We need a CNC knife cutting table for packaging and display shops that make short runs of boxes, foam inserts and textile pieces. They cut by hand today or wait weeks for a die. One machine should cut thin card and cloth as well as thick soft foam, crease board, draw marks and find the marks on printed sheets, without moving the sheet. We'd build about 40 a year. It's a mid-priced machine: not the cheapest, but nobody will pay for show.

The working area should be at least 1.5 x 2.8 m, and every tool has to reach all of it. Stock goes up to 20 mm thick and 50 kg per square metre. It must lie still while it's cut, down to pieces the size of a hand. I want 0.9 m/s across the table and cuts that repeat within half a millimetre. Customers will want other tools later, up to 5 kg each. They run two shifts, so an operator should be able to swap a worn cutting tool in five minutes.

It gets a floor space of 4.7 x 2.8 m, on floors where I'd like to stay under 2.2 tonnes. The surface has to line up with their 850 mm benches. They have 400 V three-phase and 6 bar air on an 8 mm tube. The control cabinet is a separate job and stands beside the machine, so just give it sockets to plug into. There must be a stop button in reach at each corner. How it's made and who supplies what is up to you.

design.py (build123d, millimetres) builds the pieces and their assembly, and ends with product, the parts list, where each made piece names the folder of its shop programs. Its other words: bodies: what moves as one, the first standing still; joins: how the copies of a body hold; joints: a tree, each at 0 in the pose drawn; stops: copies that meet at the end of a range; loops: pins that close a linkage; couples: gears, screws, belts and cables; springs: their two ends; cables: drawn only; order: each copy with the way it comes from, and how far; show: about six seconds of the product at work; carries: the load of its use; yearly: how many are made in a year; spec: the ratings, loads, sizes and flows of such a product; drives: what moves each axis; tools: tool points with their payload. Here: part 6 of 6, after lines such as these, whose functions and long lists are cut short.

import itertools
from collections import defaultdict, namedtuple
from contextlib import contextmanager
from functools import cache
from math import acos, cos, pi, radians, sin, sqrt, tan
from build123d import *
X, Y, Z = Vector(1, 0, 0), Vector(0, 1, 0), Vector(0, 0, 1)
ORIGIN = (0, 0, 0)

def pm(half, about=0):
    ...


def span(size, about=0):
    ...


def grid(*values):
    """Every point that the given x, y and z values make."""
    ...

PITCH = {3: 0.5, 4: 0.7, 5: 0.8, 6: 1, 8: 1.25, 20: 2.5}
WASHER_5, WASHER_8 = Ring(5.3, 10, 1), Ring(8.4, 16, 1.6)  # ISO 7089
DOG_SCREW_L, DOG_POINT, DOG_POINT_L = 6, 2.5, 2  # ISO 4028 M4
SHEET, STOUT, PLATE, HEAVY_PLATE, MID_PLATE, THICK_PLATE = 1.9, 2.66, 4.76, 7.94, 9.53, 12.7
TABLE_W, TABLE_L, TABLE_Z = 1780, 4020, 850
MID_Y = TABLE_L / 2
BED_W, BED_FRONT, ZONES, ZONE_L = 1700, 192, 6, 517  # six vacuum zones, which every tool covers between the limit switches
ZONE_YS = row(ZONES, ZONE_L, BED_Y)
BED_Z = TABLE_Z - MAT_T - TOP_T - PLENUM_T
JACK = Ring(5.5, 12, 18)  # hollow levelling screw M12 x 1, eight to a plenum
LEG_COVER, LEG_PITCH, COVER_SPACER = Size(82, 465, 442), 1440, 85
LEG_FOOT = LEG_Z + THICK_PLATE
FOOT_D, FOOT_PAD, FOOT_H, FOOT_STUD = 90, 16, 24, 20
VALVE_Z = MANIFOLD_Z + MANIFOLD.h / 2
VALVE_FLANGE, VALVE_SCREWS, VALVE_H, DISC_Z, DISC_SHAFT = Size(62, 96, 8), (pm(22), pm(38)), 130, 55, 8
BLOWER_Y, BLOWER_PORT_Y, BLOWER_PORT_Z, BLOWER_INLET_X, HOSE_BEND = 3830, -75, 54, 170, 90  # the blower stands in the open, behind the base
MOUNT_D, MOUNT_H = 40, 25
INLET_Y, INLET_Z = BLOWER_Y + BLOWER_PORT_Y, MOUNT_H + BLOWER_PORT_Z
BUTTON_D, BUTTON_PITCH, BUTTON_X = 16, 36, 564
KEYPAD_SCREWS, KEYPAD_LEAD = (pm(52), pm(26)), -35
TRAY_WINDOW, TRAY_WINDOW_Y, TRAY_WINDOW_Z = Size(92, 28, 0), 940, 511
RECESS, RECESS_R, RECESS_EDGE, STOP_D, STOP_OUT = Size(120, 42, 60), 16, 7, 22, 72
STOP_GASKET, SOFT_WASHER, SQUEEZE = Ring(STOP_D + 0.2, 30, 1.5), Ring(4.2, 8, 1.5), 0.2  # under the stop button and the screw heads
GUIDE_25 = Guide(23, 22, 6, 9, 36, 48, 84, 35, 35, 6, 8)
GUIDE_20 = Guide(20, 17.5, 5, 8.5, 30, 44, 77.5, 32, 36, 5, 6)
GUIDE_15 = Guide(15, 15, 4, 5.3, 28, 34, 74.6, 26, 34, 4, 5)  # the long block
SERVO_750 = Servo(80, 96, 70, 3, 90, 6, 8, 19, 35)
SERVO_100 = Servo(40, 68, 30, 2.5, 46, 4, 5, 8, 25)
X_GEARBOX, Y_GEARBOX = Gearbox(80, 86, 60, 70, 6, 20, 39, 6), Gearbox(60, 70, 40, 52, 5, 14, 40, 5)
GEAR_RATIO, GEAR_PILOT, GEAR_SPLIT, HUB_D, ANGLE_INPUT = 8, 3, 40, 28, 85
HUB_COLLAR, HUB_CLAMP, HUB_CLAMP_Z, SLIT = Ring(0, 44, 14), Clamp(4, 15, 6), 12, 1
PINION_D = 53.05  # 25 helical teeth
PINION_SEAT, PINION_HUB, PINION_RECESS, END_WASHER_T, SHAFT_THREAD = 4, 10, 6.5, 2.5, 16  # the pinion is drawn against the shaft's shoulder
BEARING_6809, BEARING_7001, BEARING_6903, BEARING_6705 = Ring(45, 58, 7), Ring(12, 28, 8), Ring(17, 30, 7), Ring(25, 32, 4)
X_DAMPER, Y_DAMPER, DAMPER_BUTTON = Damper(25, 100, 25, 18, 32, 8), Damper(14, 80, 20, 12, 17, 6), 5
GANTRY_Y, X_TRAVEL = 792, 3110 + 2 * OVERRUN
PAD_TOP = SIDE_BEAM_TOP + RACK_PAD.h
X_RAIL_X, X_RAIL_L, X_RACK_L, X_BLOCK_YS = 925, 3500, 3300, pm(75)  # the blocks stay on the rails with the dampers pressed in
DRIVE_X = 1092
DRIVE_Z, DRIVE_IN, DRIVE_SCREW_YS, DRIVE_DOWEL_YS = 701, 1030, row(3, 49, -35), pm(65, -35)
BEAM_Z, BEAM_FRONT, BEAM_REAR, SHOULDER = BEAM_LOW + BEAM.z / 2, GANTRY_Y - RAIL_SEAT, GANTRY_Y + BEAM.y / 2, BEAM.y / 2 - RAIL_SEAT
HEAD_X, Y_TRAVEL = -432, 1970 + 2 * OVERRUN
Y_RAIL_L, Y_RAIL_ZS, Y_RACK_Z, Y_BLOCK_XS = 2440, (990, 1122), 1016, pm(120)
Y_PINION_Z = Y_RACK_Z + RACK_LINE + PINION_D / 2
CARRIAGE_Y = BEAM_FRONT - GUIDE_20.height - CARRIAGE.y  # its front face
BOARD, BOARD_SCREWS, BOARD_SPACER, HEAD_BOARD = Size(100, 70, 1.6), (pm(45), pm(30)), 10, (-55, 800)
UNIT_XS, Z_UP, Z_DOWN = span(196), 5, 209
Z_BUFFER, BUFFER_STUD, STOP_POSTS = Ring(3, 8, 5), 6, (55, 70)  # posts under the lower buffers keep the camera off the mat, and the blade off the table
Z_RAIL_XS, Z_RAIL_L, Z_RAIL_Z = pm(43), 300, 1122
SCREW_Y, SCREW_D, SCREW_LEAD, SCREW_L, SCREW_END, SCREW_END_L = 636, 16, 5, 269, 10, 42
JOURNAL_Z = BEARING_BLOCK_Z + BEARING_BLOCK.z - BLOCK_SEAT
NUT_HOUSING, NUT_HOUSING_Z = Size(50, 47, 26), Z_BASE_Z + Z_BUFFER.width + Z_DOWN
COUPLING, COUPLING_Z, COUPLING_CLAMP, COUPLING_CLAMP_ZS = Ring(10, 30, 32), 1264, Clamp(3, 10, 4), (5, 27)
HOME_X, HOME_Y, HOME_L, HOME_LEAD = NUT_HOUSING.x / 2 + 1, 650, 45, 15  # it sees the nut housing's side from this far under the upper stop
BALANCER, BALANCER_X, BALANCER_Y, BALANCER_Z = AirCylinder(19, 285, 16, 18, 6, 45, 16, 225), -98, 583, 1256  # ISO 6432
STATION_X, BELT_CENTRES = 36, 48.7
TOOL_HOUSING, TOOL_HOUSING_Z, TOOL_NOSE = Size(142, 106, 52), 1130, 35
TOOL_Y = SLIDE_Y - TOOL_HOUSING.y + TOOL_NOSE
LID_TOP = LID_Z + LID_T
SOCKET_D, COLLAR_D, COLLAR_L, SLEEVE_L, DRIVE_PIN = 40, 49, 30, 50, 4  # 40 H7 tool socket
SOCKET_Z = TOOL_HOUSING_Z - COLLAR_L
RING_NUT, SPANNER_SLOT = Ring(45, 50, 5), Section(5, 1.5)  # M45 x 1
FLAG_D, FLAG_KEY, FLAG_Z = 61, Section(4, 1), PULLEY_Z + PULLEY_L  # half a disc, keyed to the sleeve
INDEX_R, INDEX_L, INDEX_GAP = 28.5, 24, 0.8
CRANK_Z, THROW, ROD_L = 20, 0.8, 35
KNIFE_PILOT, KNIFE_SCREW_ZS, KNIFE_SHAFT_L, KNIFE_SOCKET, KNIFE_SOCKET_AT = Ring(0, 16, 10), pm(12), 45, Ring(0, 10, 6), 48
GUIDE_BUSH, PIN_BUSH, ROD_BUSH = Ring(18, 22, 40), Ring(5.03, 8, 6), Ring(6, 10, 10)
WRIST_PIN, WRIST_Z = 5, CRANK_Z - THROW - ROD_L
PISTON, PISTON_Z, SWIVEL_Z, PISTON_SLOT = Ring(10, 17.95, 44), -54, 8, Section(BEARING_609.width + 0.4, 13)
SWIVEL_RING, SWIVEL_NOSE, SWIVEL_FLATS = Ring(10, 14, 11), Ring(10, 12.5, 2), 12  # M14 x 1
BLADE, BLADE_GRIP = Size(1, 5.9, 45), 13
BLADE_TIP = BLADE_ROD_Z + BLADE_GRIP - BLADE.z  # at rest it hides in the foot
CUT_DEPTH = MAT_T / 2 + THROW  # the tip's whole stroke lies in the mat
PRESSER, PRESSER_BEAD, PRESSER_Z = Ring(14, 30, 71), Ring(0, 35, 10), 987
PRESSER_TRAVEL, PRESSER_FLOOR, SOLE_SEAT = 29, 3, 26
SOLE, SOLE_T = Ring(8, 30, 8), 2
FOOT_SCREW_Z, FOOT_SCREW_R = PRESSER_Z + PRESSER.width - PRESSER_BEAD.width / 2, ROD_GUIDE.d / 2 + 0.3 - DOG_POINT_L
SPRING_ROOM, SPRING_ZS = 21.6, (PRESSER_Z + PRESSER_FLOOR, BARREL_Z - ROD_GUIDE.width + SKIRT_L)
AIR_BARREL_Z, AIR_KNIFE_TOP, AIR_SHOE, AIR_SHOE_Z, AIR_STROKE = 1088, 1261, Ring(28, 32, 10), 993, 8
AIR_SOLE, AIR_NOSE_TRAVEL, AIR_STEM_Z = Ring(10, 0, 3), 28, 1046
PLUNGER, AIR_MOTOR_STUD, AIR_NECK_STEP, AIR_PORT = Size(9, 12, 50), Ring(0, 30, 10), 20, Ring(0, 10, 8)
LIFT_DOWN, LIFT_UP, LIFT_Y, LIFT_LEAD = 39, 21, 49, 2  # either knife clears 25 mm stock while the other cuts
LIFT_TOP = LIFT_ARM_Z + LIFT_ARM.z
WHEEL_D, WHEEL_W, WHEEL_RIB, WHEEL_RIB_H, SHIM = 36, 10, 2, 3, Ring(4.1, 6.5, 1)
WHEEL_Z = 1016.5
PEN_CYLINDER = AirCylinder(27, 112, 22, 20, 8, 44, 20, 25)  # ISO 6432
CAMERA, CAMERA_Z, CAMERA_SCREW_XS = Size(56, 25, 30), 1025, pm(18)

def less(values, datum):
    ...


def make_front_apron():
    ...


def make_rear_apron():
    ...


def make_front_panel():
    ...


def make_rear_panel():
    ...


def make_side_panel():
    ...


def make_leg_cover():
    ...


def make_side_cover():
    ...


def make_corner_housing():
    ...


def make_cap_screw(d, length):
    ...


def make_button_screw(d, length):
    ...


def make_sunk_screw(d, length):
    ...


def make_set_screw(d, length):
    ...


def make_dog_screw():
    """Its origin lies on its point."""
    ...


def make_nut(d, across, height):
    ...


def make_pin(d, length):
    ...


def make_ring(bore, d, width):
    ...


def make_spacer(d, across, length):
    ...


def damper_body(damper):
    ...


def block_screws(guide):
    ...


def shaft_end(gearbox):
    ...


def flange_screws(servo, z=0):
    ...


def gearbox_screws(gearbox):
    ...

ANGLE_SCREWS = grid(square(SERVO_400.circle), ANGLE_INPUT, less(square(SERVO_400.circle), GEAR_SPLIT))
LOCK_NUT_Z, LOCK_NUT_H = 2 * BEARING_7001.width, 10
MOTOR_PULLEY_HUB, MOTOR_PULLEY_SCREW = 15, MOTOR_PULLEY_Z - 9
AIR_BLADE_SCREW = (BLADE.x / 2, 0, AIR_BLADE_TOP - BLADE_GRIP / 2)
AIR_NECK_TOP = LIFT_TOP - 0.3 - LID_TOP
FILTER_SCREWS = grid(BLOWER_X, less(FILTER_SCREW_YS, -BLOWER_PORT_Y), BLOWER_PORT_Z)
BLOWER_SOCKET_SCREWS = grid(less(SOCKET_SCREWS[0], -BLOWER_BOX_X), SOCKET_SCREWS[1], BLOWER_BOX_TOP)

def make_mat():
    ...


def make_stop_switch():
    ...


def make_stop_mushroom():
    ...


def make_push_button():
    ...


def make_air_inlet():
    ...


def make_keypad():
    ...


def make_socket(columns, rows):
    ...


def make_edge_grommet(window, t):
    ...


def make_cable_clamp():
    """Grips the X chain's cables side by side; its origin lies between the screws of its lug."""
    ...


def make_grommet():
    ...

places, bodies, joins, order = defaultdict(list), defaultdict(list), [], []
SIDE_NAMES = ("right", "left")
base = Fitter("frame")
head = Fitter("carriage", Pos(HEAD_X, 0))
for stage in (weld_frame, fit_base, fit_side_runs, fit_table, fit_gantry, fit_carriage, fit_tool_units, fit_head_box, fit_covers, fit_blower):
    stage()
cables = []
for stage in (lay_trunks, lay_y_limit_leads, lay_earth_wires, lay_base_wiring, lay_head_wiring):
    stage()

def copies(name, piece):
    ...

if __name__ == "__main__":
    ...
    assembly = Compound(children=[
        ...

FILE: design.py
        *copies("Cable clamp", make_cable_clamp()),  # Cable clamp
        *copies("Tray grommet", make_edge_grommet(TRAY_WINDOW, STOUT)),  # Tray grommet
        *copies("Side cover", make_side_cover()),  # Side cover
        *copies("Side panel", make_side_panel()),  # Side panel
        *copies("Cover spacer", make_spacer(5, 8, COVER_SPACER)),  # Cover spacer
        *copies("Leg cover", make_leg_cover()),  # Leg cover
        *copies("Front panel", make_front_panel()),  # Front panel
        *copies("Washer M5", make_ring(*WASHER_5)),  # Washer M5
        *copies("Rear panel", make_rear_panel()),  # Rear panel
        *copies("Motor socket", make_socket(4, 8)),  # Motor socket
        *copies("Signal socket", make_socket(9, 12)),  # Signal socket
        *copies("Blower socket", make_socket(2, 3)),  # Blower socket
        *copies("Air inlet", make_air_inlet()),  # Air inlet
        *copies("Panel nut M16", make_nut(BUTTON_D, 19, 3)),  # Panel nut M16
        *copies("Front apron", make_front_apron()),  # Front apron
        *copies("Push button", make_push_button()),  # Push button
        *copies("Keypad", make_keypad()),  # Keypad
        *copies("Rear apron", make_rear_apron()),  # Rear apron
        *copies("Grommet", make_grommet()),  # Grommet
        *copies("Corner housing", make_corner_housing()),  # Corner housing
        *copies("Stop gasket", make_ring(*STOP_GASKET)),  # Stop gasket
        *copies("Stop switch", make_stop_switch()),  # Stop switch
        *copies("Stop mushroom", make_stop_mushroom()),  # Stop mushroom
        *copies("Panel nut M22", make_nut(STOP_D, 27, 6)),  # Panel nut M22
        *copies("Soft washer", make_ring(*SOFT_WASHER)),  # Soft washer
        *copies("Cutting mat", make_mat()),  # Cutting mat
        *copies("Button screw M3x6", make_button_screw(3, 6)),  # Button screw M3x6
        *copies("Button screw M3x10", make_button_screw(3, 10)),  # Button screw M3x10
        *copies("Button screw M4x6", make_button_screw(4, 6)),  # Button screw M4x6
        *copies("Button screw M4x8", make_button_screw(4, 8)),  # Button screw M4x8
        *copies("Button screw M4x10", make_button_screw(4, 10)),  # Button screw M4x10
        *copies("Button screw M4x12", make_button_screw(4, 12)),  # Button screw M4x12
        *copies("Button screw M4x16", make_button_screw(4, 16)),  # Button screw M4x16
        *copies("Button screw M5x10", make_button_screw(5, 10)),  # Button screw M5x10
        *copies("Button screw M5x16", make_button_screw(5, 16)),  # Button screw M5x16
        *copies("Button screw M5x20", make_button_screw(5, 20)),  # Button screw M5x20
        *copies("Button screw M6x10", make_button_screw(6, 10)),  # Button screw M6x10
        *copies("Button screw M6x16", make_button_screw(6, 16)),  # Button screw M6x16
        *copies("Button screw M6x25", make_button_screw(6, 25)),  # Button screw M6x25
        *copies("Button screw M8x30", make_button_screw(8, 30)),  # Button screw M8x30
        *copies("Cap screw M3x12", make_cap_screw(3, 12)),  # Cap screw M3x12
        *copies("Cap screw M3x16", make_cap_screw(3, 16)),  # Cap screw M3x16
        *copies("Cap screw M3x35", make_cap_screw(3, 35)),  # Cap screw M3x35
        *copies("Cap screw M4x10", make_cap_screw(4, 10)),  # Cap screw M4x10
        *copies("Cap screw M4x12", make_cap_screw(4, 12)),  # Cap screw M4x12
        *copies("Cap screw M4x16", make_cap_screw(4, 16)),  # Cap screw M4x16
        *copies("Cap screw M4x20", make_cap_screw(4, 20)),  # Cap screw M4x20
        *copies("Cap screw M4x35", make_cap_screw(4, 35)),  # Cap screw M4x35
        *copies("Cap screw M4x50", make_cap_screw(4, 50)),  # Cap screw M4x50
        *copies("Cap screw M5x14", make_cap_screw(5, 14)),  # Cap screw M5x14
        *copies("Cap screw M5x16", make_cap_screw(5, 16)),  # Cap screw M5x16
        *copies("Cap screw M5x20", make_cap_screw(5, 20)),  # Cap screw M5x20
        *copies("Cap screw M5x30", make_cap_screw(5, 30)),  # Cap screw M5x30
        *copies("Cap screw M6x12", make_cap_screw(6, 12)),  # Cap screw M6x12
        *copies("Cap screw M6x16", make_cap_screw(6, 16)),  # Cap screw M6x16
        *copies("Cap screw M6x20", make_cap_screw(6, 20)),  # Cap screw M6x20
        *copies("Cap screw M6x25", make_cap_screw(6, 25)),  # Cap screw M6x25
        *copies("Cap screw M6x30", make_cap_screw(6, 30)),  # Cap screw M6x30
        *copies("Cap screw M8x16", make_cap_screw(8, 16)),  # Cap screw M8x16
        *copies("Cap screw M8x20", make_cap_screw(8, 20)),  # Cap screw M8x20
        *copies("Countersunk screw M4x10", make_sunk_screw(4, 10)),  # Countersunk screw M4x10
        *copies("Countersunk screw M5x40", make_sunk_screw(5, 40)),  # Countersunk screw M5x40
        *copies("Set screw M3x4", make_set_screw(3, 4)),  # Set screw M3x4
        *copies("Set screw M4x5", make_set_screw(4, 5)),  # Set screw M4x5
        *copies("Dog screw", make_dog_screw()),  # Dog screw
        *copies("Dowel 2x8", make_pin(2, 8)),  # Dowel 2x8
        *copies("Dowel 3x12", make_pin(3, 12)),  # Dowel 3x12
        *copies("Dowel 3x20", make_pin(3, 20)),  # Dowel 3x20
        *copies("Dowel 4x10", make_pin(4, 10)),  # Dowel 4x10
        *copies("Dowel 4x16", make_pin(4, 16)),  # Dowel 4x16
        *copies("Dowel 4x28", make_pin(4, 28)),  # Dowel 4x28
        *copies("Dowel 5x16", make_pin(5, 16)),  # Dowel 5x16
        *copies("Dowel 6x20", make_pin(6, 20)),  # Dowel 6x20
    ])


# ======================================================================== product

S235, DC01, AL = "mild steel S235", "steel DC01", "aluminium 6061-T6"
WHITE, GREY, DARK, BLACK = "#ecebe6 paint", "#6d7175 paint", "#46494d paint", "#141416 paint"
ANODISED, ZINC, BLACKENED = "aluminium", "zinc steel", "blackened steel"


def made(material, finish, *names):
    return {name: {"folder": name.lower().replace(" ", "_"), "material": material, "finish": finish} for name in names}


def bought(what, finish, *parts, **words):
    """One bought article; each of its parts is (name, grams) or (name, grams, threads)."""
    return {name: {"bought": what, "finish": finish, "grams": grams, **words, **({"threads": threads[0]} if threads else {})} for name, grams, *threads in parts}


def threads(points, way, d, length, pitch=None, male=False):
    return [{"male": male, "d": d, "pitch": pitch or PITCH[d], "from": list(p), "to": list(Vector(p) + way * length)} for p in points]


def stud(d, start, end, pitch=None):
    return threads([(0, 0, start)], Z, d, end - start, pitch, male=True)


def clamp_thread(clamp, zs):
    return threads(grid(clamp.offset, SLIT / 2, zs), Y, clamp.screw, 3 * clamp.screw)


def shaft_thread(gearbox):
    return threads([shaft_end(gearbox)], -Z, gearbox.screw, SHAFT_THREAD)  # DIN 332 D


def bearing(name, what, grams):
    return bought(what, "steel", (f"{name} outer", round(0.6 * grams, 1)), (f"{name} inner", round(0.4 * grams, 1)))


def guide(axis, size, spec, length, rail_grams, block_grams):
    return {**bought(f"profile rail size {size}, {length} long", "steel", (f"{axis} rail", rail_grams), material="bearing steel 100Cr6"),
            **bought(f"preloaded ball guide block size {size}, with wipers", "steel", (f"{axis} block", block_grams, threads(block_screws(spec), -Z, spec.block_screw, spec.thread)))}


def servo(axis, what, grams, rotor_grams):
    return {**bought(f"AC servo motor {what}, 3000 rpm, with 17-bit encoder and thermal protector", BLACK, (f"{axis} servo", grams)),
            **bought(f"AC servo motor {what}, 3000 rpm, with 17-bit encoder and thermal protector", "steel", (f"{axis} servo shaft", rotor_grams))}


def damper(axis, spec, joules, grams):
    return {**bought(f"hydraulic shock absorber M{spec.d}x1.5, {spec.stroke} mm stroke, {joules} J", BLACKENED, (f"{axis} damper", grams, stud(spec.d, *damper_body(spec), 1.5))),
            **bought(f"lock nut for shock absorbers, M{spec.d}x1.5", BLACKENED, (f"{axis} damper nut", grams // 15, threads([ORIGIN], Z, spec.d, spec.nut_h, 1.5)))}


STANDARDS = {"Cap screw": "ISO4762", "Button screw": "ISO7380", "Countersunk screw": "ISO10642", "Set screw": "ISO4026", "Dowel": "ISO2338", "Thin nut": "ISO4035",
             "Washer": "ISO7089", "Clinch nut": "CLINCH"}  # fine-pitch thin nuts are ISO 8675, and pins that carry load are hardened, ISO 8734
AIR_KNIFE = "pneumatic oscillating knife actuator, 40 mm barrel with keyway, sprung nose, 8 mm stroke, 6 bar"
KNIFE_DRIVE = "brushless motor 24 V 100 W, 18000 rpm, with built-in driver"
LIFT = "lead screw stepper motor NEMA 14, 24 V 5 W, 0.1 N m, self-locking Tr 8 x 2 with flange nut"
STOP_BUTTON = "emergency stop button 22 mm, two break contacts, 24 V"

pieces = {
    **made(S235, WHITE, "Cross member", "Side beam", "Leg", "Foot plate", "Side tie", "Panel rail", "Rail pad", "Rack pad", "Cover rib", "Beam cap", "Outrigger",
           "Housing back", "End member", "Cross tie", "Manifold", "Manifold cap", "Outlet cap", "Manifold stub", "Table rim", "Ledger", "Apron strut", "Upright", "Upright plate",
           "Saddle shell", "Saddle sole", "Saddle foot", "Saddle liner", "Saddle cheek", "Side tray", "Rail cover"),
    **made(S235, GREY, "Side cover"),
    **made(S235, BLACK, "Inner bearer", "Edge bearer"),
    **made(S235, ZINC, "Z end stop", "Z chain bracket", "Bearing cap"),
    **made(DC01, WHITE, "Front apron", "Rear apron", "Leg cover", "Saddle end", "Beam end", "Chain tray", "Box wall", "Regulator wall", "Box hood", "Motor guard",
           "Beam cover", "Upright cover"),
    **made(DC01, GREY, "Side panel"),
    **made(DC01, DARK, "Front panel", "Rear panel"),
    **made(DC01, ZINC, "Strut bracket", "X chain bracket", "Bearing retainer", "Index flag"),
    **made("aluminium 6063-T6", WHITE, "Beam"),
    **made(AL, "#a3a3a5 paint", "Front land", "Rear land"),
    **made(AL, BLACK, "Lift arm"),
    **made(AL, WHITE, "Knife housing", "Knife lid", "Crank case", "Crank cover", "Knife grip"),
    **made(AL, ANODISED, "Plenum", "Top plate", "Hose tail", "Stop block", "Drive plate", "Carriage", "Bridge", "Stop dog", "Z base", "Bearing block", "Motor mount", "Nut housing",
           "Slide", "Rod lug", "Tool housing", "Housing lid", "Sleeve pulley", "Knife barrel", "Crease fork", "Pen barrel",
           "Motor plate", "Balancer plate", "Camera bracket", "Land spacer"),
    **made("aluminium 7075-T6", ANODISED, "Connecting rod", "Piston", "Swivel ring"),
    **made("alloy steel 42CrMo4", ZINC, "Sleeve"),
    **made("alloy steel 42CrMo4", BLACKENED, "Outer spacer", "Inner spacer", "Ring nut", "Eccentric", "Blade rod", "Blade collar", "Guide tube", "Rod guide", "Crease wheel"),
    **made("acetal (POM)", "white plastic", "Glide sole"),
    **made("acetal (POM)", "black plastic", "Pinion guard"),
    **made("stainless steel 303", "steel", "Pen holder", "Presser foot"),
    **made("rubber NBR", "black rubber", "Wiper"),
    **made("ABS", "#3d3e45 plastic", "Corner housing"),
    **made("spring steel", BLACKENED, "Foot spring"),
    **made("FR4", "green plastic", "Driver board"),
    **{name: {"bought": f"{STANDARDS[kind]} {size}"} for name in places for kind, _, size in [name.rpartition(" ")] if kind in STANDARDS},
    **guide("X", 25, GUIDE_25, X_RAIL_L, 11200, 450),
    **guide("Y", 20, GUIDE_20, Y_RAIL_L, 5400, 300),
    **guide("Z", 15, GUIDE_15, Z_RAIL_L, 430, 220),
    **bought(f"self-adhesive stainless cover strip for rails, {X_RAIL_L} long", "steel", ("X rail strip", 124)),
    **bought(f"self-adhesive stainless cover strip for rails, {Y_RAIL_L} long", "steel", ("Y rail strip", 87)),
    **bought("steel-filled epoxy resin for replicating rail beds", "#55585c plastic", ("Rail bed", 1250), material="resin"),
    **bought(f"helical rack and pinion set, module 2, 25 teeth, {X_RACK_L} long", BLACKENED, ("X rack", 13400), ("X pinion", 360), ("X end washer", 11)),
    **bought(f"helical rack and pinion set, module 2, 25 teeth, {Y_RAIL_L} long", BLACKENED, ("Y rack", 9900), ("Y pinion", 400), ("Y end washer", 7)),
    **servo("X", "750 W, 2.4 N m", 1950, 250),
    **servo("Y", "400 W, 1.3 N m", 1095, 105),
    **servo("Z", "200 W, 0.64 N m, with 24 V spring brake", 1295, 105),
    **servo("C", "100 W, 0.32 N m", 395, 25),
    **bought("planetary gearbox size 80, 8:1, with clamping hub", ANODISED,
             ("X gearbox", 1700, threads(gearbox_screws(X_GEARBOX), -Z, 6, 12) + threads(flange_screws(SERVO_750, -X_GEARBOX.length), Z, 6, 15)),
             ("X gearbox input", 200, clamp_thread(HUB_CLAMP, HUB_CLAMP_Z)), ("X gearbox output", 195, shaft_thread(X_GEARBOX))),
    **bought("right-angle planetary gearbox size 60, 8:1, with clamping hub", ANODISED,
             ("Y gearbox", 1350, threads(gearbox_screws(Y_GEARBOX), -Z, 5, 10) + threads(ANGLE_SCREWS, -Y, 5, 12)),
             ("Y gearbox input", 250, clamp_thread(HUB_CLAMP, HUB_CLAMP_Z)), ("Y gearbox output", 100, shaft_thread(Y_GEARBOX))),
    **bought("ball screw 16 x 5 with flange nut and machined end", "steel", ("Ball screw", 450, stud(12, LOCK_NUT_Z - 1, LOCK_NUT_Z + LOCK_NUT_H + 1, 1)), ("Ball nut", 190)),
    **bought("bearing lock nut M12x1", BLACKENED, ("Lock nut", 13, threads([ORIGIN], Z, 12, LOCK_NUT_H, 1))),
    **bought("clamping bellows coupling, 10 to 14 mm", ANODISED, ("Coupling", 45, clamp_thread(COUPLING_CLAMP, COUPLING_CLAMP_ZS))),
    **bearing("Screw bearing", "angular contact ball bearing 7001, sealed", 21),
    **bearing("Sleeve bearing", "ball bearing 6809-2RS, clearance C3", 40),
    **bearing("Crank bearing", "ball bearing 609-2Z, clearance C4", 14),
    **bearing("Swivel bearing", "angular contact ball bearing 4 x 13 x 5, 25 degrees, of a pair preloaded back to back", 3),
    **bearing("Barrel bearing", "ball bearing 6705-2RS", 7),
    **bearing("Lift bearing", "ball bearing 6903-2RS", 18),
    **bearing("Cover bearing", "BEARING 625", 5),
    **bearing("Small bearing", "BEARING 624", 3),
    **bought("toothed pulley HTD 3M, 20 teeth, 8 mm bore", ANODISED, ("Motor pulley", 7, threads([(SERVO_100.shaft / 2, 0, MOTOR_PULLEY_SCREW)], X, 3, 3.5))),
    **bought("toothed belt HTD 225-3M-6", "black rubber", ("Short belt", 3), material="rubber CR"),
    **bought("toothed belt HTD 351-3M-6", "black rubber", ("Long belt", 5), material="rubber CR"),
    **bought("sintered bronze bush 18 x 22 x 40", "bronze", ("Guide bush", 34), material="sintered bronze"),
    **bought("sintered bronze bush 6 x 10 x 10", "bronze", ("Rod bush", 3.4), material="sintered bronze"),
    **bought("oil-filled sintered bronze bush 5 x 8 x 6", "bronze", ("Pin bush", 1.2), material="sintered bronze"),
    **bought("shim ring 4 x 6.5 x 1", "steel", ("Shim", 0.2)),
    **bought(KNIFE_DRIVE, BLACK, ("Knife motor", 320, threads(grid(KNIFE_SCREW_ZS, 0, 0), -Z, 3, 7))),
    **bought(KNIFE_DRIVE, "steel", ("Knife motor shaft", 12)),
    **bought("carbide oscillating knife blade, 1 x 45 mm", "steel", ("Blade", 2.2), material="tungsten carbide"),
    **bought(AIR_KNIFE, "steel", ("Air knife barrel", 420, threads([(0, 0, LID_TOP - SOCKET_Z)], -Z, AIR_MOTOR_STUD.d, AIR_MOTOR_STUD.width + 2, 1)),
             ("Air knife nose", 140, stud(AIR_SHOE.bore, AIR_SOLE.width, AIR_SHOE.width, 1)),
             ("Air knife plunger", 40, threads([AIR_BLADE_SCREW], X, 3, (PLUNGER.x - BLADE.x) / 2))),
    **bought(AIR_KNIFE, BLACKENED, ("Air knife motor", 260, stud(AIR_MOTOR_STUD.d, 0, -AIR_MOTOR_STUD.width, 1) + threads([(0, 0, AIR_NECK_TOP)], -Z, AIR_PORT.d, AIR_PORT.width + 2, 1))),

    **bought(AIR_KNIFE, "white plastic", ("Air knife shoe", 5, threads([(0, 0, AIR_SOLE.width)], Z, AIR_SHOE.bore, AIR_SHOE.width - AIR_SOLE.width, 1)), material="acetal (POM)"),
    **bought("flanged rotary air union, M10x1 stem, for 6 mm tube", "steel", ("Rotary union", 25), ("Union stem", 12, stud(AIR_PORT.d, 0, -AIR_PORT.width, 1))),
    **bought(LIFT, BLACK, ("Lift motor", 140)),
    **bought(LIFT, "steel", ("Lift screw", 40)),
    **bought(LIFT, "brass", ("Lift nut", 11)),
    **bought("blow nozzle, M5 stud, for 4 mm tube", "steel", ("Blow nozzle", 12, stud(5, 0, -5))),
    **bought("air cylinder ISO 6432, 20 x 25, spring return", "steel", ("Pen cylinder", 150, stud(PEN_CYLINDER.nose, 0, -PEN_CYLINDER.nose_l, 1.5)),
             ("Pen cylinder rod", 40, stud(PEN_CYLINDER.rod, PEN_CYLINDER.rod_thread - PEN_CYLINDER.rod_out, -PEN_CYLINDER.rod_out))),
    **bought("air cylinder ISO 6432, 16 x 225, double acting", "steel", ("Balance cylinder", 140, stud(BALANCER.nose, 0, -BALANCER.nose_l, 1.5)),
             ("Balance cylinder rod", 65, stud(BALANCER.rod, BALANCER.rod_thread - BALANCER.rod_out, -BALANCER.rod_out))),
    **bought("plotter pen, 10 mm, with sprung tip", "#1b7f8c plastic", ("Pen", 8)),
    **bought("registration camera with laser cross, 24 V 3 W", "black plastic", ("Camera", 90, threads(grid(CAMERA_SCREW_XS, 0, 0), -Y, 3, 8))),
    **bought("air pressure regulator with gauge, panel mounting, 8 bar", ANODISED, ("Air regulator", 240)),
    **bought("pressure gauge 35 mm, panel mounting, 10 bar", "steel", ("Pressure gauge", 50, stud(BUTTON_D, 0, -16, 1))),
    **bought("safety exhaust valve G1/4, two channels, soft start, lockable, 24 V 4 W", ANODISED, ("Dump valve", 750)),
    **bought("valve island, three 5/2 solenoid air valves 24 V 2 W, with silencer", ANODISED, ("Valve island", 210)),
    **bought("bulkhead air coupling for 8 mm tube", "brass", ("Air inlet", 45, stud(BUTTON_D, 0, -16, 1))),
    **bought("butterfly valve DN50 with 24 V 10 W self-closing rotary actuator and flange seal", "#5a5f66 plastic", ("Zone valve", 900), ("Valve disc", 40)),
    **bought("side-channel blower 400 V 5.5 kW with silencers and thermal protector", "#9aa0a6 paint",
             ("Blower", 67000, threads(FILTER_SCREWS, X, 6, 15) + threads(BLOWER_SOCKET_SCREWS, -Z, 4, 10))),
    **bought("vacuum inlet filter 2 inch with relief valve and flange seal", "#9aa0a6 paint", ("Inlet filter", 2500)),
    **bought("rubber mount 40 x 25, M8 inserts", "black rubber", ("Rubber mount", 70, threads([ORIGIN], Z, 8, 11) + threads([(0, 0, MOUNT_H)], -Z, 8, 11))),
    **bought("suction hose 2 inch, zone length", "black rubber", ("Zone hose", 300), material="rubber EPDM"),
    **bought("suction hose 2 inch, blower length", "black rubber", ("Blower hose", 380), material="rubber EPDM"),
    **bought("worm-drive hose clip 50-70", "steel", ("Hose clip", 25)),
    **bought("sponge sealing cord 4 x 4", "black rubber", ("Sealing cord", 35), material="foam"),
    **bought("air-permeable cutting mat 4 mm, from the roll", "#a3a3a5 plastic", ("Cutting mat", 12600), material="felt"),
    **bought("levelling foot M20, 90 mm, 20 kN", "steel", ("Levelling foot", 900, stud(FOOT_STUD, FOOT_H, 2 * LEG_FOOT))),
    **bought("hollow levelling screw M12x1 x 18", ZINC, ("Levelling screw", 12, stud(JACK.d, 0, JACK.width, 1))),
    **bought("set screw with dog point, ISO 4028 M4x6", BLACKENED, ("Dog screw", 0.4, stud(4, DOG_POINT_L, DOG_SCREW_L))),
    **damper("X", X_DAMPER, 140, 330),
    **damper("Y", Y_DAMPER, 30, 85),
    **bought("rubber buffer 8 x 5, M3 stud", "black rubber", ("Z buffer", 1, stud(Z_BUFFER.bore, 0, -BUFFER_STUD))),
    **bought("hexagon spacer M3 x 55", ZINC, ("Stop post", 11, stud(3, 0, -6) + threads([(0, 0, STOP_POSTS[0])], -Z, 3, 7))),
    **bought("hexagon spacer M3 x 70", ZINC, ("Long stop post", 14, stud(3, 0, -6) + threads([(0, 0, STOP_POSTS[1])], -Z, 3, 7))),
    **bought("hexagon spacer M5 x 85", ZINC, ("Cover spacer", 36, stud(5, 0, -8) + threads([(0, 0, COVER_SPACER)], -Z, 5, 11))),
    **bought("hexagon spacer M3 x 10", "brass", ("Board spacer", 2, stud(3, 0, -6) + threads([(0, 0, BOARD_SPACER)], -Z, 3, 7))),
    **bought("hole plug 14 mm", "white plastic", ("Hole plug", 0.5), material="LDPE"),
    **bought("cable grommet 16 mm", "black rubber", ("Grommet", 1), material="rubber EPDM"),
    **bought("panel gasket for 22 mm buttons", "black rubber", ("Stop gasket", 0.4), material="rubber EPDM"),
    **bought("rubber washer M4", "black rubber", ("Soft washer", 0.1), material="rubber EPDM"),
    **bought("membrane cable entry plate 230 x 32, IP54", "black rubber", ("Entry plate", 35), material="rubber EPDM"),
    **bought("split cable entry frame 64 x 34, IP54", "black rubber", ("Entry frame", 15), material="rubber EPDM"),
    **bought("cable grommet 56 x 24", "black rubber", ("Beam grommet", 5), material="rubber EPDM"),
    **bought("strain relief clamp for a 90 mm energy chain", "black plastic", ("Cable clamp", 40)),
    **bought("edge grommet 92 x 28", "black rubber", ("Tray grommet", 4), material="rubber EPDM"),
    **bought("energy chain 24 x 90, R75, with end lugs", "black plastic", ("X chain lower run", 1100), ("X chain upper run", 330)),
    **bought("energy chain 35 x 50, R90, with end lugs", "black plastic", ("Y chain lower run", 520), ("Y chain upper run", 360)),
    **bought("energy chain 18 x 28, R48, with end lugs", "black plastic", ("Z chain", 68), ("Z chain end", 7)),
    **bought("inductive limit switch 24 V, flat, 5 mm range on aluminium", "#d9a21b plastic", ("Limit switch", 15)),
    **bought("inductive home switch 24 V, M8x1, flush, 2 mm range on all metals", "steel", ("Home switch", 18, stud(8, 0, HOME_L, 1))),
    **bought("inductive index switch 24 V, M5x0.5, flush, 1.5 mm range", "steel", ("Index switch", 5, stud(5, 0, INDEX_L, 0.5))),
    **bought(STOP_BUTTON, "black plastic", ("Stop switch", 45, stud(STOP_D, 0, -18, 1.5))),
    **bought(STOP_BUTTON, "#d2231e plastic", ("Stop mushroom", 12)),
    **bought("push button 16 mm, latching, 24 V", "#77787a plastic", ("Push button", 14, stud(BUTTON_D, 0, -16, 1))),
    **bought("panel nut M16x1", "steel", ("Panel nut M16", 3, threads([ORIGIN], Z, BUTTON_D, 3, 1))),
    **bought("panel nut M22x1.5", "black plastic", ("Panel nut M22", 2, threads([ORIGIN], Z, STOP_D, 6, 1.5))),
    **bought("jog keypad 24 V 1 W", "black plastic", ("Keypad", 110, threads(grid(*KEYPAD_SCREWS, 0), Z, 3, 5.5))),
    **bought("keyed supply socket, size 16B, 32 poles and earth, 500 V 16 A", "#8b9096 paint", ("Motor socket", 190)),
    **bought("keyed signal socket, size 16B, 107 poles and earth, 10 A", "#8b9096 paint", ("Signal socket", 190)),
    **bought("keyed supply socket, size 16B, 6 poles and earth, 400 V 35 A", "#8b9096 paint", ("Blower socket", 190)),
    **bought("plug-in terminal block, 2 x 12 keyed sockets, 16 A", "#7d8288 plastic", ("Terminal block", 320)),
    **bought("ring terminal M6 for the earth wire", "brass", ("Earth lug", 1)),
}
pieces["Sleeve"]["threads"] = stud(RING_NUT.bore, FLAG_Z, SLEEVE_L, 1)
pieces["Ring nut"]["threads"] = threads([ORIGIN], Z, RING_NUT.bore, RING_NUT.width, 1)
pieces["Piston"]["threads"] = threads([ORIGIN], Z, SWIVEL_RING.d, SWIVEL_Z - 0.5, 1)
pieces["Swivel ring"]["threads"] = stud(SWIVEL_RING.d, -1, SWIVEL_Z - SWIVEL_NOSE.width, 1)

LEFT_X, RIGHT_X = less(UNIT_XS, -HEAD_X)
PEN_X, WHEEL_X = pm(STATION_X, LEFT_X)
KNIFE_X, AIR_KNIFE_X = pm(STATION_X, RIGHT_X)
X_RANGE, Y_RANGE, Z_RANGES = span(X_TRAVEL, MID_Y - GANTRY_Y), span(Y_TRAVEL, -HEAD_X), [(post - Z_DOWN, Z_UP) for post in STOP_POSTS]
CREASING, CUTTING = TABLE_Z + WHEEL_D / 2 - WHEEL_Z, round(TABLE_Z - CUT_DEPTH - BLADE_TIP, 2)  # z1 and z2 at work, short of their buffers
FOOT_ON_MAT = round(TABLE_Z - CUTTING - PRESSER_Z + SOLE_T, 2)
PINION_TURN = 360 / (pi * PINION_D)  # degrees a millimetre


def joint(name, kind, on, moves, point, axis, limits=None, **words):
    return {"name": name, "type": kind, "on": on, "moves": moves, "at": list(point), "axis": list(axis), **({"range": list(limits)} if limits else {}), **words}


def spins(body, on, point, axis):
    return joint(body, "hinge", on, body, point, axis)


def geared(follows, drive, ratio, *between):
    return {"follows": follows, "drive": drive, "ratio": ratio, "between": list(between), "unit": True}


def drive(name, fixed, moving, rated, peak, speed, **words):
    return {"joint": name, "by": [fixed, moving], "rated": rated, "peak": peak, "speed": speed, **words}


product = {
    "name": "CNC knife cutting table",
    "yearly": 40,
    "pieces": pieces,
    "bodies": dict(bodies),
    "joins": joins,
    "joints": [
        joint("x", "slide", "frame", "gantry", (X_RAIL_X, GANTRY_Y, PAD_TOP), Y, X_RANGE),
        joint("y", "slide", "gantry", "carriage", (HEAD_X, BEAM_FRONT, Y_RAIL_ZS[0]), X, Y_RANGE),
        joint("z1", "slide", "carriage", "slide 1", (LEFT_X, SCREW_Y, NUT_HOUSING_Z), Z, Z_RANGES[0]),
        joint("z2", "slide", "carriage", "slide 2", (RIGHT_X, SCREW_Y, NUT_HOUSING_Z), Z, Z_RANGES[1], after={"air lift": LIFT_UP}),
        joint("c1", "hinge", "slide 1", "crease sleeve", (WHEEL_X, TOOL_Y, TOOL_HOUSING_Z), Z),
        joint("c2", "hinge", "slide 2", "knife sleeve", (KNIFE_X, TOOL_Y, TOOL_HOUSING_Z), Z),
        joint("oscillation", "hinge", "slide 2", "crank", (KNIFE_X, TOOL_Y, LID_TOP + CRANK_Z), X),
        spins("connecting rod", "crank", (KNIFE_X, TOOL_Y, LID_TOP + CRANK_Z - THROW), X),
        joint("blade stroke", "slide", "knife sleeve", "blade rod", (KNIFE_X, TOOL_Y, SOCKET_Z), Z),  # the crank gives it twice the throw
        joint("swivel", "hinge", "blade rod", "piston", (KNIFE_X, TOOL_Y, LID_TOP + PISTON_Z + SWIVEL_Z), Z),
        joint("foot", "slide", "knife sleeve", "presser foot", (KNIFE_X, TOOL_Y, FOOT_SCREW_Z), Z, (0, PRESSER_TRAVEL)),
        spins("air knife sleeve", "slide 2", (AIR_KNIFE_X, TOOL_Y, TOOL_HOUSING_Z), Z),
        joint("air lift", "slide", "slide 2", "air lift", (AIR_KNIFE_X, TOOL_Y + LIFT_Y, LIFT_TOP), Z, (-LIFT_DOWN, LIFT_UP)),
        spins("lift rotor", "slide 2", (AIR_KNIFE_X, TOOL_Y + LIFT_Y, LID_TOP), Z),
        joint("air knife", "slide", "air knife sleeve", "air knife", (AIR_KNIFE_X, TOOL_Y, TOOL_HOUSING_Z), Z),  # the lift's bearing takes it along
        joint("air foot", "slide", "air knife", "air foot", (AIR_KNIFE_X, TOOL_Y, AIR_BARREL_Z), Z, (0, AIR_NOSE_TRAVEL)),
        joint("air stroke", "slide", "air knife", "plunger", (AIR_KNIFE_X, TOOL_Y, SOCKET_Z), Z, (-AIR_STROKE, 0)),
        joint("pen", "slide", "slide 1", "pen", (PEN_X, TOOL_Y, SOCKET_Z), Z, (-PEN_CYLINDER.stroke, 0)),
        spins("wheel", "crease sleeve", (WHEEL_X, TOOL_Y, WHEEL_Z), X),
        *(spins(f"{name} {part}", "gantry", (x, GANTRY_Y, DRIVE_Z), Z) for name, x in zip(SIDE_NAMES, (DRIVE_X, -DRIVE_X)) for part in ("pinion", "rotor")),
        spins("y pinion", "carriage", (HEAD_X, CARRIAGE_Y, Y_PINION_Z), Y),
        spins("y rotor", "carriage", (HEAD_X, CARRIAGE_Y - GEAR_SPLIT, Y_PINION_Z + ANGLE_INPUT), Z),
        spins("z1 rotor", "carriage", (LEFT_X, SCREW_Y, JOURNAL_Z), Z),
        spins("z2 rotor", "carriage", (RIGHT_X, SCREW_Y, JOURNAL_Z), Z),
        spins("c1 rotor", "slide 1", (WHEEL_X, TOOL_Y + BELT_CENTRES, LID_TOP), Z),
        spins("c2 rotor", "slide 2", (KNIFE_X, TOOL_Y + BELT_CENTRES, LID_TOP), Z),
        *(joint(f"zone {k}", "hinge", "frame", f"disc {k}", (0, y, VALVE_Z + DISC_Z), X, (0, 90)) for k, y in enumerate(ZONE_YS, 1)),  # open at 0
    ],
    "loops": [*({"between": ["connecting rod", "piston"], "at": [x, TOOL_Y, LID_TOP + WRIST_Z], "axis": list(X)} for x in span(PIN_BUSH.width, KNIFE_X)),
              {"between": ["air lift", "air knife"], "at": [AIR_KNIFE_X, TOOL_Y, LIFT_TOP - BEARING_6903.width / 2], "axis": list(Z)}],
    "couples": [
        geared("right pinion", "x", PINION_TURN, "X pinion-1", "X rack-1"),
        geared("left pinion", "x", -PINION_TURN, "X pinion-2", "X rack-2"),
        geared("y pinion", "y", PINION_TURN, "Y pinion-1", "Y rack-1"),
        geared("right rotor", "right pinion", GEAR_RATIO, "X gearbox input-1", "X gearbox output-1"),
        geared("left rotor", "left pinion", GEAR_RATIO, "X gearbox input-2", "X gearbox output-2"),
        geared("y rotor", "y pinion", GEAR_RATIO, "Y gearbox input-1", "Y gearbox output-1"),
        *(geared(f"z{n} rotor", f"z{n}", -360 / SCREW_LEAD, f"Ball screw-{n}", f"Ball nut-{n}") for n in (1, 2)),
        geared("lift rotor", "air lift", -360 / LIFT_LEAD, "Lift screw-1", "Lift nut-1"),
        {"follows": "c1 rotor", "drive": "c1", "between": ["Motor pulley-1", "Sleeve pulley-1"], "belt": "Short belt-1"},
        {"follows": "c2 rotor", "drive": "c2", "between": ["Motor pulley-2", "Sleeve pulley-2"], "belt": "Long belt-1"},
        {"follows": "air knife sleeve", "drive": "c2", "between": ["Sleeve pulley-3", "Sleeve pulley-2"], "belt": "Long belt-1"},
    ],
    "stops": [
        {"joint": "x", "at": X_RANGE[0], "between": ["Drive plate-1", "X damper-1"]},
        {"joint": "x", "at": X_RANGE[1], "between": ["Drive plate-1", "X damper-2"]},
        {"joint": "y", "at": Y_RANGE[0], "between": ["Stop dog-1", "Y damper-3"]},
        {"joint": "y", "at": Y_RANGE[1], "between": ["Stop dog-1", "Y damper-1"]},
        *({"joint": f"z{n}", "at": Z_RANGES[n - 1][0], "between": [f"Nut housing-{n}", f"Z buffer-{4 * n - 3}"]} for n in (1, 2)),
        *({"joint": f"z{n}", "at": Z_UP, "between": [f"Slide-{n}", f"Z buffer-{4 * n}"]} for n in (1, 2)),
        *({"joint": "foot", "at": end, "between": ["Rod guide-1", "Dog screw-2"]} for end in (0, PRESSER_TRAVEL)),
        *({"joint": "air lift", "at": end, "between": ["Air knife barrel-1", "Dog screw-4"]} for end in (-LIFT_DOWN, LIFT_UP)),
    ],
    "springs": [{"copy": "Foot spring-1", "from": ["knife sleeve", [KNIFE_X, TOOL_Y, SPRING_ZS[1]]], "to": ["presser foot", [KNIFE_X, TOOL_Y, SPRING_ZS[0]]]}],
    "drives": [
        drive("x", "X servo-1", "X servo shaft-1", 1370, 4100, 1040),
        drive("y", "Y servo-1", "Y servo shaft-1", 360, 1080, 1040),
        *(drive(f"z{n}", f"Z servo-{n}", f"Z servo shaft-{n}", 700, 2100, 250, brake=True) for n in (1, 2)),  # without the balancer's 100 N on z2
        *(drive(f"c{n}", f"C servo-{n}", f"C servo shaft-{n}", 0.9, 2.7, 6000) for n in (1, 2)),
        drive("oscillation", "Knife motor-1", "Knife motor shaft-1", 0.053, 0.15, 108000),
        drive("air stroke", "Air knife barrel-1", "Air knife plunger-1", 180, 180, 2400),
        drive("air lift", "Lift motor-1", "Lift screw-1", 90, 130, 20),
        drive("pen", "Pen cylinder-1", "Pen cylinder rod-1", 160, 160, 300),
        *(drive(f"zone {k}", f"Zone valve-{k}", f"Valve disc-{k}", 1, 2, 180) for k in range(1, ZONES + 1)),
    ],
    "tools": [{"on": "Knife barrel-1", "at": [KNIFE_X, TOOL_Y, BLADE_TIP], "payload_kg": 5},
              {"on": "Crease fork-1", "at": [WHEEL_X, TOOL_Y, WHEEL_Z - WHEEL_D / 2], "payload_kg": 5}],
    # Supply: the cabinet stands apart and plugs into the rear panel and the blower; it holds the isolator and a breaker or fuse for each rail.
    #   400 V three-phase, 11 A, from the blower starter: to the socket on the blower's terminal box.
    #   230 V servo outputs, motor socket: X left and X right (4.4 A, 14 A peak) by a cable each; Y (2.6 A, 8 A peak), Z1, Z2 (1.6 A, 5 A peak)
    #     and C1, C2 (0.9 A, 3 A peak) by the motor trunk (20 cores of 0.5 mm2: three phases and an earth each) to the terminal block, and on by a lead each.
    #   5 V encoder supply and data, from each drive, signal socket: X left and X right by a cable each, the other five by the encoder trunk.
    #   24 V 10 A safe supply, through the safety relay's contactors: control trunk -> terminal block -> plug and driver of the knife motor, and the
    #     head driver board (air valves, Z brakes 0.3 A each, by cores of their motor leads). The air lift's stepper driver (1 A) in the cabinet
    #     hangs on it too, and reaches its motor by four cores of the control trunk and a lead.
    #   24 V 5 A control supply: control trunk -> camera, Y limits, Z homes and C indexes; zone cable -> table driver board (six valves of 0.4 A);
    #     keypad and X limits by a cable each. Each board's header takes six controller outputs, and hands the apron's buttons to controller inputs.
    #   Stop circuit: the four stop buttons lie in series on two channels of the safety relay. It vents the air at once by the dump valve,
    #     which has a cable of its own, brakes the axes, and then cuts the drives and the safe supply.
    #   Earth: motor socket -> a lug on the rear end member and, in one wire through X chain, saddle and upright, a lug on the beam;
    #     beam -> Y chain -> bridge. Each servo, and with it each drive plate and slide, has the earth core of its motor cable.
    #   Air, 6 bar: inlet -> dump valve -> regulator -> valve island -> air knife, pen with its blow nozzle, and the rod side of the balancer.
    "cables": cables,
    "order": order,
    "show": [
        {"move": {"z1": CREASING, "y": 200}, "seconds": 0.7},
        {"move": {"x": 1700, "air lift": LIFT_UP}, "seconds": 1.7},
        {"move": {"z1": 0, "z2": CUTTING + FOOT_ON_MAT, "c1": 90, "c2": 90}, "seconds": 0.8},
        {"move": {"z2": CUTTING, "foot": FOOT_ON_MAT}, "seconds": 0.1},
        {"move": {"y": 1100, "oscillation": 3600}, "seconds": 1.1},
        {"move": {"z2": CUTTING + FOOT_ON_MAT, "foot": 0}, "seconds": 0.1},
        {"move": {"c2": 0, "c1": 180}, "seconds": 0.2},
        {"move": {"z2": CUTTING, "foot": FOOT_ON_MAT}, "seconds": 0.1},
        {"move": {"x": 0, "oscillation": 7200}, "seconds": 1.7},
        {"move": {"z2": 0, "foot": 0}, "seconds": 0.9},
        {"move": {"y": 0, "c1": 0, "air lift": 0}, "seconds": 1.1},
    ],
    "carries": [{"on": ["Cutting mat-1"], "newtons": 3100}],
    "spec": {
        "grams": 1970000,
        "flows": [{"of": "air", "bar": 0.25, "in": [0, ZONE_YS[-1], BED_Z], "out": [BLOWER_INLET_X + 20, INLET_Y, INLET_Z],
                   "open": {f"zone {k}": 0 if k == ZONES else 90 for k in range(1, ZONES + 1)}, "shut": {f"zone {k}": 90 for k in range(1, ZONES + 1)}, "bore": 15}],
    },
}
